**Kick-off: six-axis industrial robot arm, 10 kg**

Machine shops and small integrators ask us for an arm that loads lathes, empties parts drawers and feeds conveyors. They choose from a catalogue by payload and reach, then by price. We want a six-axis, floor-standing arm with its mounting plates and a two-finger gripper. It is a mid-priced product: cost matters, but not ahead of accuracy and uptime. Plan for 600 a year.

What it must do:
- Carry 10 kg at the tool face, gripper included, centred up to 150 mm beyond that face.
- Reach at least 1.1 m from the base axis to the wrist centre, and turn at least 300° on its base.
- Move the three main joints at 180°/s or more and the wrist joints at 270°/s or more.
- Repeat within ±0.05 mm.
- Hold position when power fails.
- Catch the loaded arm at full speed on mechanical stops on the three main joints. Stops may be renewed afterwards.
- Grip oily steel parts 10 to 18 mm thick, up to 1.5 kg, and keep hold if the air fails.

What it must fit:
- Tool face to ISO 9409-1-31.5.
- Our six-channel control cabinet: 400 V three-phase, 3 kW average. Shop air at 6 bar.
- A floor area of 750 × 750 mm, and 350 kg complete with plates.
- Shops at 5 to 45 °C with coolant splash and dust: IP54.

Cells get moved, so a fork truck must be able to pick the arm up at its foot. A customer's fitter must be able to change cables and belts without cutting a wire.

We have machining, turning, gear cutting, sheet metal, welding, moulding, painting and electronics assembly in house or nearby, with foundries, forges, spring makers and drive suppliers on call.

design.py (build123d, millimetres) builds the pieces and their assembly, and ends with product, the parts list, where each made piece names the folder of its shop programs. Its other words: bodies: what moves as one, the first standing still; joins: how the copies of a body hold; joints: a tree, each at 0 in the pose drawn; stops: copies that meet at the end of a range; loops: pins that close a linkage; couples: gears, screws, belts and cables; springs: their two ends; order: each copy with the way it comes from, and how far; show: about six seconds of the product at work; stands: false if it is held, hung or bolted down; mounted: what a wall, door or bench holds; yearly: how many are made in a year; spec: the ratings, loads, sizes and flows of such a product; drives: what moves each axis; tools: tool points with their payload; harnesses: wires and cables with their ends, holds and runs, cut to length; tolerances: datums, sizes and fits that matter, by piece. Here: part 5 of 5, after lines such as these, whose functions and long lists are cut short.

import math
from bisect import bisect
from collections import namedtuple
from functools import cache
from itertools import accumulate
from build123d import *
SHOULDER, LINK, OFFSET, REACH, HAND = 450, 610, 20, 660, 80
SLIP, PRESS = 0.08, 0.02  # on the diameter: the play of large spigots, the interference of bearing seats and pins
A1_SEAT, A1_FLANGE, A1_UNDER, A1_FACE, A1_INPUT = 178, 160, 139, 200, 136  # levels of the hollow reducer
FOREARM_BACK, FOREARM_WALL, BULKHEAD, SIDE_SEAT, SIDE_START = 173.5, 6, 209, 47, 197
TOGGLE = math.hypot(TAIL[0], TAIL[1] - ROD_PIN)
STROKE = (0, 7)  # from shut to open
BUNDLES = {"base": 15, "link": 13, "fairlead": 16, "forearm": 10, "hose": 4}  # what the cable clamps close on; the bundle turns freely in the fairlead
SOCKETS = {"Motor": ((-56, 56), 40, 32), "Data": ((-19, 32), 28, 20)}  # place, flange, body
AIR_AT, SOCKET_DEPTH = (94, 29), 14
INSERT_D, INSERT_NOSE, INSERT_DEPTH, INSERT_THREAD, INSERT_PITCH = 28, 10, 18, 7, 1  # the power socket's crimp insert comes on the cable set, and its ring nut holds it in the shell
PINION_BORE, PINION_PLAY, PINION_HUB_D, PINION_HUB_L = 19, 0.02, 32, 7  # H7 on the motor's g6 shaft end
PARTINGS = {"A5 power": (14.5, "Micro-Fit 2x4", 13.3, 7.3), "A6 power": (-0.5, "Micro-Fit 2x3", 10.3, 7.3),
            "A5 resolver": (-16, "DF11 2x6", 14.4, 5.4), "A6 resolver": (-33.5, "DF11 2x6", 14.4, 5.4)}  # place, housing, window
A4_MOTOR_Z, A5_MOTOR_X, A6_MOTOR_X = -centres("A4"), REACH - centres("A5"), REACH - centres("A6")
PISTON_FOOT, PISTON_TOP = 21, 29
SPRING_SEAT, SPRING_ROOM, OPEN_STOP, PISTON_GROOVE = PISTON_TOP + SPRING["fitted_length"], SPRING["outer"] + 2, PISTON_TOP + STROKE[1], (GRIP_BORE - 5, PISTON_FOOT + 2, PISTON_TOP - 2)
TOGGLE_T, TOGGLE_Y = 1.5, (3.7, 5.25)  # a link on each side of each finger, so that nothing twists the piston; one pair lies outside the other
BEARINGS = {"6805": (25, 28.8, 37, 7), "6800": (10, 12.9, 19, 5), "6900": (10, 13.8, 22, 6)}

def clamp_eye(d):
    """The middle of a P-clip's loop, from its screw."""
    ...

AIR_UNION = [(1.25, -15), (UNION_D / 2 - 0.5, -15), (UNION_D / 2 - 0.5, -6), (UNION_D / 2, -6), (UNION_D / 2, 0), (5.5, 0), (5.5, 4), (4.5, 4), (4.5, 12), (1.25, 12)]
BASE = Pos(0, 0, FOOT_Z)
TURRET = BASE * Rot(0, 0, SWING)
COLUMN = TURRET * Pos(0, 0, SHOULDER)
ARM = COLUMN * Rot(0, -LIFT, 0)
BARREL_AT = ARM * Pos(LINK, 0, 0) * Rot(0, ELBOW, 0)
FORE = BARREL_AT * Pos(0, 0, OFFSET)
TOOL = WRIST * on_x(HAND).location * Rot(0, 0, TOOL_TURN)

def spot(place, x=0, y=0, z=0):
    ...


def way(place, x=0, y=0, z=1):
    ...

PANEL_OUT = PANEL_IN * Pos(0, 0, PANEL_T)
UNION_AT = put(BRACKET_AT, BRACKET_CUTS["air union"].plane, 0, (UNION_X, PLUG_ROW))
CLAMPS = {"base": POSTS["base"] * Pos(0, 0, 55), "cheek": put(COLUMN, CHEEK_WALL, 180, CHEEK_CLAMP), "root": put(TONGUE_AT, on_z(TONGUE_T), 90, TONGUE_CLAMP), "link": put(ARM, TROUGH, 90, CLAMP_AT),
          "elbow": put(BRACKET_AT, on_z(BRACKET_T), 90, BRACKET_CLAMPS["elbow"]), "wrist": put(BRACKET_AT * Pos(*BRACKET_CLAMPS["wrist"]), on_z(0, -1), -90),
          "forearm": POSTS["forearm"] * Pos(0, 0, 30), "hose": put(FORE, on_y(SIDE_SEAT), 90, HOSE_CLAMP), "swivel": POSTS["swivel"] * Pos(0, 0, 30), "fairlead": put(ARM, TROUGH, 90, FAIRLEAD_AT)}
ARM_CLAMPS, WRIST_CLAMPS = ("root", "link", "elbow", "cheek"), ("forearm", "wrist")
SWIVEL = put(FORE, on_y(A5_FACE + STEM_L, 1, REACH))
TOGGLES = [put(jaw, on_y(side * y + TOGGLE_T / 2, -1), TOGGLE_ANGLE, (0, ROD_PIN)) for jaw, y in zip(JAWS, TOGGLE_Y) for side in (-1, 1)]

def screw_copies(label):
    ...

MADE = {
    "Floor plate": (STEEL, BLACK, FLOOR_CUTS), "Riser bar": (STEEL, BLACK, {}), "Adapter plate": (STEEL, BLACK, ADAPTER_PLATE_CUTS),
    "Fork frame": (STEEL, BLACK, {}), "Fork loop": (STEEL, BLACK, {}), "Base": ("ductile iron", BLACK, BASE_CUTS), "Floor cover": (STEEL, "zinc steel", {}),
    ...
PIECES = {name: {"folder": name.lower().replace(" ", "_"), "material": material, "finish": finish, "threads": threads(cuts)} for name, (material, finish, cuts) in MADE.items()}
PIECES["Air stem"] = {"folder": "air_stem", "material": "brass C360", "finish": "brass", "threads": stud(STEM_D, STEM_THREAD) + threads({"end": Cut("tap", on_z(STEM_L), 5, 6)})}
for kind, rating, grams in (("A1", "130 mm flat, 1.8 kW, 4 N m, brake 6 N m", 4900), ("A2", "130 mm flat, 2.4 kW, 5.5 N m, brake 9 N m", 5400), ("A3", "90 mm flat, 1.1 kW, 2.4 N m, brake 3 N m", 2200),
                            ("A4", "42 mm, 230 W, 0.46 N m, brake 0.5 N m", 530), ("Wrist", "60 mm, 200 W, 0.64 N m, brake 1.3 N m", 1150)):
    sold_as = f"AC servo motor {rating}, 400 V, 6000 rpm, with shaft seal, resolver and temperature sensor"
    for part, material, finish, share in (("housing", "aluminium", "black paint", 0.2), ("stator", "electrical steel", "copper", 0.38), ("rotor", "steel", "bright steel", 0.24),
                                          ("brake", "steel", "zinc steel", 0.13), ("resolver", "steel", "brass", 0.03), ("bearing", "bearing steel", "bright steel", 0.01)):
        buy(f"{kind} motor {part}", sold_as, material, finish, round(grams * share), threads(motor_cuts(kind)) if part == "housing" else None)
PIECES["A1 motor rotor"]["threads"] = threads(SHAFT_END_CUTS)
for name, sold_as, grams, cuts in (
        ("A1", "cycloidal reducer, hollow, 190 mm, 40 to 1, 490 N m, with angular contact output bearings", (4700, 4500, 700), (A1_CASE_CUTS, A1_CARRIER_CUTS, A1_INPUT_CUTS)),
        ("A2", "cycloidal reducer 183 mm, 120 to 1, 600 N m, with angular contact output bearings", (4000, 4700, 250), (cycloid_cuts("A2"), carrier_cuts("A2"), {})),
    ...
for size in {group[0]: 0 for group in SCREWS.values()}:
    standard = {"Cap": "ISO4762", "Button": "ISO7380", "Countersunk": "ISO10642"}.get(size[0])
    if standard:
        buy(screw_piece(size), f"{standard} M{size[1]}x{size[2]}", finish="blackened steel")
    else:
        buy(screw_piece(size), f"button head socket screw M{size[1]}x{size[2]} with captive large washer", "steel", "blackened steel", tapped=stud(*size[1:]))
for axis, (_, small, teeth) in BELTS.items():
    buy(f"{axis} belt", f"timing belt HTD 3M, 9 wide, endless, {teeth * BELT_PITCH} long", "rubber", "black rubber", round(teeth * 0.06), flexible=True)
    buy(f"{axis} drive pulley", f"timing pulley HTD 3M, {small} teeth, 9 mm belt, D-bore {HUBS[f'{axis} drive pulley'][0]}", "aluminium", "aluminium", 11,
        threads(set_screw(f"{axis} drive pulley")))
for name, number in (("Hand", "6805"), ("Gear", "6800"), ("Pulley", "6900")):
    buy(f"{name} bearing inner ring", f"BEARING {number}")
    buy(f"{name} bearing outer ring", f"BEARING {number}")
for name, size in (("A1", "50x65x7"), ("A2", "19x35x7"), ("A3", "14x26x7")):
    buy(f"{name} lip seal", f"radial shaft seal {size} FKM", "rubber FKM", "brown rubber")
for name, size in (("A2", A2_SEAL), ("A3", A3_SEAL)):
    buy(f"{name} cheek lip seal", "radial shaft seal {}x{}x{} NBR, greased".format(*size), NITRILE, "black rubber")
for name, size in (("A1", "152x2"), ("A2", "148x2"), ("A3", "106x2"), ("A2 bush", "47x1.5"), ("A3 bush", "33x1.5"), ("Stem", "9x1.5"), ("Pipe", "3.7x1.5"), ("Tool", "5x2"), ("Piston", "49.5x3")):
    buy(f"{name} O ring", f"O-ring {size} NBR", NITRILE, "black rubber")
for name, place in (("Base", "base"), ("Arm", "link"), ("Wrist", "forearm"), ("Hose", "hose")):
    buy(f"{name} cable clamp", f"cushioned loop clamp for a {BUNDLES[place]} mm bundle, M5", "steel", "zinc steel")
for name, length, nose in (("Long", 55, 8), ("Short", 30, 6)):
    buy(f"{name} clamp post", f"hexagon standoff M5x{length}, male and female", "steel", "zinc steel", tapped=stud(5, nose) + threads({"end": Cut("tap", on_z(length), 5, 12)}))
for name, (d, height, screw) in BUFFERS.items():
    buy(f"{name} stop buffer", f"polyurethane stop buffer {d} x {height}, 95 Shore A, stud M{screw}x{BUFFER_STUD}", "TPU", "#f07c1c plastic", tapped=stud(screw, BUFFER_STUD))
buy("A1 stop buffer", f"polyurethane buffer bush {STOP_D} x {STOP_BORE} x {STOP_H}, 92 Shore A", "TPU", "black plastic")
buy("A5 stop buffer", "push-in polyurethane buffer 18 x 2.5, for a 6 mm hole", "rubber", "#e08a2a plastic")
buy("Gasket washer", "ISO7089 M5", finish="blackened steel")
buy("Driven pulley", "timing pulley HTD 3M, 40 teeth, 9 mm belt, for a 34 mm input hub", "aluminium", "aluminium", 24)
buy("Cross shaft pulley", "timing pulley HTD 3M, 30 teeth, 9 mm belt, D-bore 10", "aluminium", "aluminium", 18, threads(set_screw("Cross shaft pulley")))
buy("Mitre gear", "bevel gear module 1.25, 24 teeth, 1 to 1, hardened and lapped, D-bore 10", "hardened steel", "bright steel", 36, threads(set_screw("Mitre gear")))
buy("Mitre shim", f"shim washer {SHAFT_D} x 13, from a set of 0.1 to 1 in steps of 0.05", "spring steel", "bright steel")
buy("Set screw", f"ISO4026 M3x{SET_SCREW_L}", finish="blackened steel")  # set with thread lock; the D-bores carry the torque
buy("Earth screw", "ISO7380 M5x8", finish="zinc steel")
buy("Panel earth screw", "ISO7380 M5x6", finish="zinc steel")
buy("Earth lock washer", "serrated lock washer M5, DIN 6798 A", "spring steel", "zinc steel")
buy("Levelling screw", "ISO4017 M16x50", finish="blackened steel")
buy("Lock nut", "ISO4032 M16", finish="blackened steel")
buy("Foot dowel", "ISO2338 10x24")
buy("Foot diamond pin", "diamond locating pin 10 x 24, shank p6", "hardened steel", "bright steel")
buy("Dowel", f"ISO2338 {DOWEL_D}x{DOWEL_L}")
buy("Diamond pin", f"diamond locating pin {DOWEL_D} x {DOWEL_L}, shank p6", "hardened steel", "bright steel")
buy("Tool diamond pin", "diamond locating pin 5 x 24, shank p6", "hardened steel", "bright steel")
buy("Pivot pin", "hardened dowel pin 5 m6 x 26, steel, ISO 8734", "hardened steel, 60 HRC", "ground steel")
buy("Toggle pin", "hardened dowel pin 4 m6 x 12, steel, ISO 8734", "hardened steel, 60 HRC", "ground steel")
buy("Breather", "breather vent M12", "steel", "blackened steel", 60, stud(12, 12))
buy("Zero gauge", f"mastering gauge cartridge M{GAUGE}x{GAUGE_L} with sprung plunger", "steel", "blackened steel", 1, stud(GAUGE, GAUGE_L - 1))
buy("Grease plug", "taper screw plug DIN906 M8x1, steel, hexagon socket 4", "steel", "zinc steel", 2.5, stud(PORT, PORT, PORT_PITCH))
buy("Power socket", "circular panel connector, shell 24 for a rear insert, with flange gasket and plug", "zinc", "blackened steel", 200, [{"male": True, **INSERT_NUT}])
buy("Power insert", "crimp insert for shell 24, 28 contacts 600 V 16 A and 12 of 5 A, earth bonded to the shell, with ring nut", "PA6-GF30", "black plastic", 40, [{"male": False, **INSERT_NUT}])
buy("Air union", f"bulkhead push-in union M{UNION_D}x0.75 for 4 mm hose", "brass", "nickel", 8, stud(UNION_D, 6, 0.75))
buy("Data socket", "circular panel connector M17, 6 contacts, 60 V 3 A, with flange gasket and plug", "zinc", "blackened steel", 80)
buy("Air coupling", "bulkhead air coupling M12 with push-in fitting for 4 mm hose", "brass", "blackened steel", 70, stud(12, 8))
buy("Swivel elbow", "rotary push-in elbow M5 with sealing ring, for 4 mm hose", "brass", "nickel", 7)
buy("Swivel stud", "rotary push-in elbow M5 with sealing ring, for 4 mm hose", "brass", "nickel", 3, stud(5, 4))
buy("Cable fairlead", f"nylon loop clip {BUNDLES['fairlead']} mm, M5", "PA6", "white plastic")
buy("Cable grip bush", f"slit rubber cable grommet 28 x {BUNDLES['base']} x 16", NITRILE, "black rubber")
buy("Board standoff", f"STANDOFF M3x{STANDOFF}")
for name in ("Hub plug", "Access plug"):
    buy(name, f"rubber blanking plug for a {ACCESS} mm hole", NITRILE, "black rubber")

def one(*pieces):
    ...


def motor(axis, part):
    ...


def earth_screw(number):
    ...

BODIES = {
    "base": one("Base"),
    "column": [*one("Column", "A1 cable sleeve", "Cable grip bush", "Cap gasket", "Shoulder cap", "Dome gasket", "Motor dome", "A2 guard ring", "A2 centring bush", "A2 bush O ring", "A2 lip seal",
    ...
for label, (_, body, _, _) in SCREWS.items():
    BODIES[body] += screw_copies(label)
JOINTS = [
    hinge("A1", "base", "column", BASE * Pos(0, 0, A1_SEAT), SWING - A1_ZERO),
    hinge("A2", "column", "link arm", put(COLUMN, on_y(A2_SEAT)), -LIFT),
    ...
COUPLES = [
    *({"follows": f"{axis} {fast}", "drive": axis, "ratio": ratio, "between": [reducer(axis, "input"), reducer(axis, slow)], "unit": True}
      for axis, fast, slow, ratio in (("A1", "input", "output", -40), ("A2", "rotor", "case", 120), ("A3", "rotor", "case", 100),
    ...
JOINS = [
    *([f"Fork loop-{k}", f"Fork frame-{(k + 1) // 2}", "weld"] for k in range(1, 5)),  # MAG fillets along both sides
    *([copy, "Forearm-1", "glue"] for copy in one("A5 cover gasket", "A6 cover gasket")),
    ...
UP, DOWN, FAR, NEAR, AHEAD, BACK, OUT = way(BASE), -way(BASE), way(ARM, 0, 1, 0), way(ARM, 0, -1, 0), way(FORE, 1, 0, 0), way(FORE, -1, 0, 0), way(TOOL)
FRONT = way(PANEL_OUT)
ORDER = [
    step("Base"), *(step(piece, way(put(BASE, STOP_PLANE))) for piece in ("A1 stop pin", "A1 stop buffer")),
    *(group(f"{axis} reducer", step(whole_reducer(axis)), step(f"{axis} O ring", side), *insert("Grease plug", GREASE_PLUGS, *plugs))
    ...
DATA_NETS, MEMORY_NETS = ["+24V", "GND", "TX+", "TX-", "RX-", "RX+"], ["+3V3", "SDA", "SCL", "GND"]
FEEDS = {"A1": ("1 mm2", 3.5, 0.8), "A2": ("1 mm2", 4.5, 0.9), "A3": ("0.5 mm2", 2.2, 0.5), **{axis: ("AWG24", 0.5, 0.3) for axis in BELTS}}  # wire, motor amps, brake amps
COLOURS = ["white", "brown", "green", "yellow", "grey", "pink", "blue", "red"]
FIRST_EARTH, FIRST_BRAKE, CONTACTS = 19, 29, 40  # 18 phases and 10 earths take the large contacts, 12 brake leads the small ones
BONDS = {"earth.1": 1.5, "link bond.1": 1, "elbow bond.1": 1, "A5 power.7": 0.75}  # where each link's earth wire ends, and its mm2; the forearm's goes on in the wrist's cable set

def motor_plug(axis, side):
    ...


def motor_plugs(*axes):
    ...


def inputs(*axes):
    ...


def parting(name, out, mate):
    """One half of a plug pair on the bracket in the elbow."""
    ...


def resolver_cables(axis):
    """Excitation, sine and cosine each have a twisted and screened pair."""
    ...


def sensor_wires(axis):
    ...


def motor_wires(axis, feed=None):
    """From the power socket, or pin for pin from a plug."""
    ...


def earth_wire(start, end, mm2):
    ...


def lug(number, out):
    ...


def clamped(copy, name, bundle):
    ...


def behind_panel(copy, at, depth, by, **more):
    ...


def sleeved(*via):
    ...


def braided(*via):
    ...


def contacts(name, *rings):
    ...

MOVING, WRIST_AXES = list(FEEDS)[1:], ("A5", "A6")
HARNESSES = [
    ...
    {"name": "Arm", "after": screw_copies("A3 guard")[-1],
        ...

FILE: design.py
     "ends": {"power": behind_panel("Power socket-1", SOCKETS["Motor"][0], INSERT_DEPTH, f"heavy-duty {CONTACTS}", drawn="Power insert-1", amps=16, mm2=1.5),
              "air in": behind_panel("Air coupling-1", AIR_AT, 8, "fitting"), "air out": {"on": "Air union-1", "by": "fitting", "at": spot(UNION_AT, z=AIR_UNION[0][1]), "out": FAR},
              "earth": lug(1, FRONT), "link bond": lug(2, way(ARM, -1, 0, 0)), "elbow bond": lug(3, NEAR),
              "A1 power": motor_plug("A1", 1), **motor_plugs("A2", "A3", "A4"), **inputs(*MOVING),
              **{f"{axis} {name}": parting(f"{axis} {name}", FAR, f"Wrist.{axis} {mate}") for axis in WRIST_AXES for name, mate in (("power", "feed"), ("resolver", "input"))}},
     "holds": {"base": clamped("Base cable clamp-1", "base", BUNDLES["base"]), "column": {"by": "Cable grip bush-1", "at": spot(TURRET, z=A1_FACE + 22), "along": UP, "after": "Cable grip bush-1"},
               **{name: clamped(f"Arm cable clamp-{k}", name, BUNDLES["link"]) for k, name in enumerate(ARM_CLAMPS, 1)}, "fan": {"at": spot(BARREL_AT, 60, 29, 59), "along": AHEAD}},
     "runs": [["power", 150, "base"], ["air in", 175, "base"], *([f"{axis} input", length, "base"] for axis, length in zip(MOVING, (150, 140, 160, 145, 160))),
              sleeved("power", 250, spot(BASE, -30, -118, 70), spot(BASE, 50, -110, 60), "A1 power"),
              ["power", 150, spot(BASE, -75, -125, 45), spot(BASE, -60, -98, 62), spot(BASE, -44, -88, 92), "earth"],
              braided("base", 350, spot(BASE, -30, -35, 38), spot(BASE, -62, 5, 36), spot(BASE, -40, 38, 42), spot(BASE, -8, 18, 66), spot(BASE, 0, 0, 110), "column"),
              sleeved("column", 210, spot(COLUMN, -15, 30, -185), spot(COLUMN, 0, 66, -135), "A2 power"),
              sleeved("column", 215, spot(COLUMN, -15, 30, -185), spot(COLUMN, -15, 66, -135), spot(COLUMN, -12, 70, -85), "A2 resolver"),
              braided("column", 166, spot(COLUMN, 0, -28, -180), spot(COLUMN, 0, -64, -135), "cheek"),
              braided("cheek", 196, spot(COLUMN, -5, -62, -20), spot(ARM, 45, -35, 18), "root"),
              braided("root", 392, spot(ARM, 250, -20, 10), spot(ARM, 380, -36, 15), spot(ARM, 445, -66, 18), "link"),
              ["link", 90, spot(ARM, 440, -66, 0), "link bond"], ["elbow", 115, "elbow bond"],
              braided("link", 214, spot(CLAMPS["fairlead"], *clamp_eye(BUNDLES["fairlead"])), spot(ARM, 555, -74, 18), spot(ARM, LINK, -58, 30), spot(BARREL_AT, 45, -37, 22), "elbow"),
              *(["elbow", 170, spot(BARREL_AT, 118, -25, 45), spot(BARREL_AT, 85, 5, 68), f"A3 {end}"] for end in ("power", "resolver")),
              *(["elbow", 165, spot(BARREL_AT, 115, -28, 40), spot(BARREL_AT, 85, -15, 60), f"A4 {end}"] for end in ("power", "resolver")),
              braided("elbow", 132, spot(BARREL_AT, 112, -30, 42), spot(BARREL_AT, 100, 6, 62), "fan"), *(["fan", length, name] for name, length in zip((*PARTINGS, "air out"), (58, 73, 94, 111, 44)))],
     "wires": [*(wire for axis in FEEDS for wire in motor_wires(axis)), *(wire for axis in MOVING for wire in sensor_wires(axis)),
               *(earth_wire(f"power.{contact}", *bond) for contact, bond in enumerate(BONDS.items(), FIRST_EARTH + len(FEEDS)))],
     "cables": [*(cable for axis in MOVING for cable in resolver_cables(axis)), {"kind": "PU hose", "d": 4, "from": "air in", "to": "air out"}]},
    # The wrist's set goes from the forearm back through the A4 sleeve. Unplugged in the elbow, it comes off with the forearm, and an A4 belt passes over its tail.
    {"name": "Wrist", "after": screw_copies("A4 sleeve")[-1],
     "ends": {**{f"{axis} {mate}": parting(f"{axis} {name}", NEAR, f"Arm.{axis} {name}") for axis in WRIST_AXES for name, mate in (("power", "feed"), ("resolver", "input"))},
              "air in": {"on": "Air union-1", "by": "fitting", "at": spot(UNION_AT, z=AIR_UNION[-1][1]), "out": NEAR},
              "air out": {"on": "Swivel elbow-1", "by": "fitting", "at": spot(SWIVEL, -9, 0, 11), "out": BACK}, "forearm bond": lug(4, AHEAD), **motor_plugs(*WRIST_AXES)},
     "holds": {**{name: clamped(f"Wrist cable clamp-{k}", name, BUNDLES["forearm"]) for k, name in enumerate(WRIST_CLAMPS, 1)},
               **{name: clamped(f"Hose cable clamp-{k}", name, BUNDLES["hose"]) for k, name in enumerate(("hose", "swivel"), 1)}},
     "runs": [*([name, length, spot(BARREL_AT, 44, -30, 58), spot(BARREL_AT, 64, -16, 38), "wrist"]
                for name, length in (("A5 feed", 109), ("A6 feed", 124), ("A5 input", 147), ("A6 input", 164), ("air in", 105))),
              braided("wrist", 339, spot(FORE, 126, -10, 3), spot(FORE, 150), spot(FORE, 210), spot(FORE, 240, 8, 20), spot(FORE, 256, -16, 20), spot(FORE, 268, -24, -5), spot(FORE, 280, -5, -24), spot(FORE, 298, 8, -14), "forearm"),
              ["forearm", 60, "forearm bond"], ["forearm", 50, "A6 power"], ["forearm", 52, "A6 resolver"],
              *(["forearm", 192, spot(FORE, A6_MOTOR_X, -8, z), f"A5 {end}"] for end, z in (("power", 38), ("resolver", -38))),
              ["forearm", 160, spot(FORE, 380, 35, -25), spot(FORE, 420, 51, -28), "hose"],
              ["hose", 150, spot(FORE, 532, 64, -30), "swivel", 52, "air out"]],
     "wires": [*(wire for axis in WRIST_AXES for wire in motor_wires(axis, f"{axis} feed") + sensor_wires(axis)), earth_wire("A5 feed.7", "forearm bond.1", BONDS["A5 power.7"])],
     "cables": [*(cable for axis in WRIST_AXES for cable in resolver_cables(axis)), {"kind": "PU hose", "d": 4, "from": "air in", "to": "air out"}]},
    {"name": "Panel strap", "after": earth_screw(5)[0], "ends": {"base": lug(5, FRONT), "panel": lug(6, DOWN)},
     "runs": [["base", 180, spot(BASE, -72, -100, 70), spot(BASE, -40, -125, 35), "panel"]], "wires": [earth_wire("base.1", "panel.1", BONDS["earth.1"])]},
    {"name": "A1 resolver", "after": screw_copies("A1 motor")[-1], "ends": {"A1 resolver": motor_plug("A1", -1), **inputs("A1")}, "runs": [sleeved("A1 input", 145, "A1 resolver")],
     "wires": sensor_wires("A1"), "cables": resolver_cables("A1")},
    {"name": "Data", "after": screw_copies("memory board")[-1],
     "ends": {"socket": behind_panel("Data socket-1", SOCKETS["Data"][0], SOCKET_DEPTH, "solder", pins=contacts("Data", (9, 6))), "board": {"board": "Resolver board-1", "ref": "J7"}},
     "runs": [{"via": ["socket", 45, "board"], "cover": "twisted"}],
     "wires": [[net, f"socket.{pin}", f"board.{pin}", f"AWG24 {colour}", 0.3 if pin < 3 else 0.03] for pin, (net, colour) in enumerate(zip(DATA_NETS, COLOURS), 1)]},
    {"name": "Memory", "after": screw_copies("memory board")[-1],
     "ends": {"board": {"board": "Resolver board-1", "ref": "J8"}, "memory": {"board": "Memory board-1", "ref": "J1"}},
     "runs": [{"via": ["board", 135, spot(PANEL_OUT, -30, 80, -28), spot(PANEL_OUT, -75, 76, -28), "memory"], "cover": "twisted"}],
     "wires": [[net, f"board.{pin}", f"memory.{pin}", f"AWG28 {colour}", 0.01] for pin, (net, colour) in enumerate(zip(MEMORY_NETS, COLOURS), 1)]},
]

TOLERANCES = {name: {"general": "ISO 2768-mK", "features": bores} for name, (_, _, cuts) in MADE.items()
              if (bores := [{"at": cut.plane.from_local_coords((cut.size / 2, 0, -0.6 * cut.depth)), "size": "H7", "position": {"Link arm": 0.1, "Forearm": 0.06}.get(name, 0.05), "ra": 1.6}
                            for cut in cuts.values() if cut.kind == "bore" and cut.size == round(cut.size)])}
# The N7 bearing seats and the flange's h8 spigot are drawn at the middle of their bands.
for name, fits in {"Bearing carrier": [((BEARINGS["6805"][0] / 2, 0, 31), "js6"), *((((BEARINGS[size][2] - PRESS) / 2, 0, z), "JS7") for size, z in (("6800", 30), ("6900", 48)))],
                   "Tool flange": [((10, 0, -2), "H7"), ((19.99, 0, -3), "js8")], "Pinion": [((-PINION_BORE / 2, 0, 0), "H7")]}.items():
    TOLERANCES.setdefault(name, {"general": "ISO 2768-mK", "features": []})["features"] += [{"at": at, "size": fit, "ra": 0.8} for at, fit in fits]
# The faces that place the hand and the cross shaft along A5 keep the mitre gears within reach of their shims.
TOLERANCES["Forearm"]["datums"] = [(REACH, SIDE_SEAT, 40)]
TOLERANCES["Forearm"]["features"].append({"at": (REACH, -SIDE_SEAT, 40), "place": 0.1})
product = {
    "name": "Six-axis industrial robot arm, 10 kg, with gripper",
    "yearly": 600,
    "pieces": PIECES, "bodies": BODIES, "joints": JOINTS, "joins": JOINS, "couples": COUPLES, "order": ORDER, "harnesses": HARNESSES, "tolerances": TOLERANCES,
    "loops": [{"between": [f"toggle {k}", f"finger {(k + 1) // 2}"], "at": spot(place, TOGGLE, 0, TOGGLE_T / 2), "axis": way(place)} for k, place in enumerate(TOGGLES, 1)],
    "stops": [{"joint": "grip", "at": at, "between": one("Gripper piston", end)} for at, end in zip(STROKE, ("Gripper cylinder", "Gripper clevis"))],
    "springs": [{"copy": "Return spring-1", "from": ["piston", spot(TOOL, z=PISTON_TOP)], "to": ["flange", spot(TOOL, z=SPRING_SEAT)]}],
    "drives": [*({"joint": axis, "by": [motor(axis, "stator"), motor(axis, "rotor")], "rated": rated, "peak": peak, "speed": speed, "brake": True, **({"with": "A5"} if axis == "A6" else {})}
                 for axis, rated, peak, speed in (("A1", 400, 900, 220), ("A2", 560, 1400, 180), ("A3", 200, 450, 270), ("A4", 29, 70, 381), ("A5", 34, 70, 311), ("A6", 16, 34, 492))),
               {"joint": "grip", "by": one("Gripper cylinder", "Gripper piston"), "rated": 1280, "peak": 1420, "speed": 60}],  # 55 mm bore at 6 bar, against the spring's 680 to 1160 N
    "tools": [{"on": "Tool flange-1", "at": spot(TOOL), "payload_kg": 10}],
    "stands": False, "mounted": one("Floor plate"),
    "show": [{"move": {"grip": STROKE[1]}, "seconds": 0.3},
             {"move": {"A2": 4, "A3": -1, "A5": -3}, "seconds": 0.6},
             {"move": {"grip": 0}, "seconds": 0.3},
             {"move": {"A2": -32, "A3": 22, "A5": 10}, "seconds": 1},
             {"move": {"A1": -85, "A4": 70, "A5": -45, "A6": -150}, "seconds": 1.5},
             {"move": {"A2": -2, "A3": 28, "A4": 0, "A5": -26, "A6": -90}, "seconds": 1},
             {"move": {"grip": STROKE[1]}, "seconds": 0.3},
             {"move": {"A1": -40, "A2": -25, "A3": 15, "A5": 10, "A6": -45}, "seconds": 0.8},
             {"move": {"A1": 0, "A2": 0, "A3": 0, "A5": 0, "A6": 0, "grip": 0}, "seconds": 0.8}],
    "spec": {"grams": 322000, "volts": 400, "watts": 3000, "ip": 54, "ambient": 45, "celsius": [5, 45], "mates": [["Tool flange-1", "PCD 31.5"]],
             "loads": [{"on": "Tool flange-1", "newtons": 100, "way": DOWN, "at": spot(TOOL)}, {"in": "Gripper cylinder-1", "bar": 6}],
             "flows": [{"of": "air", "bar": 6, "in": spot(SWIVEL, -8, 0, 11), "out": spot(TOOL, z=PISTON_FOOT - 3), "bore": 2}]},
}
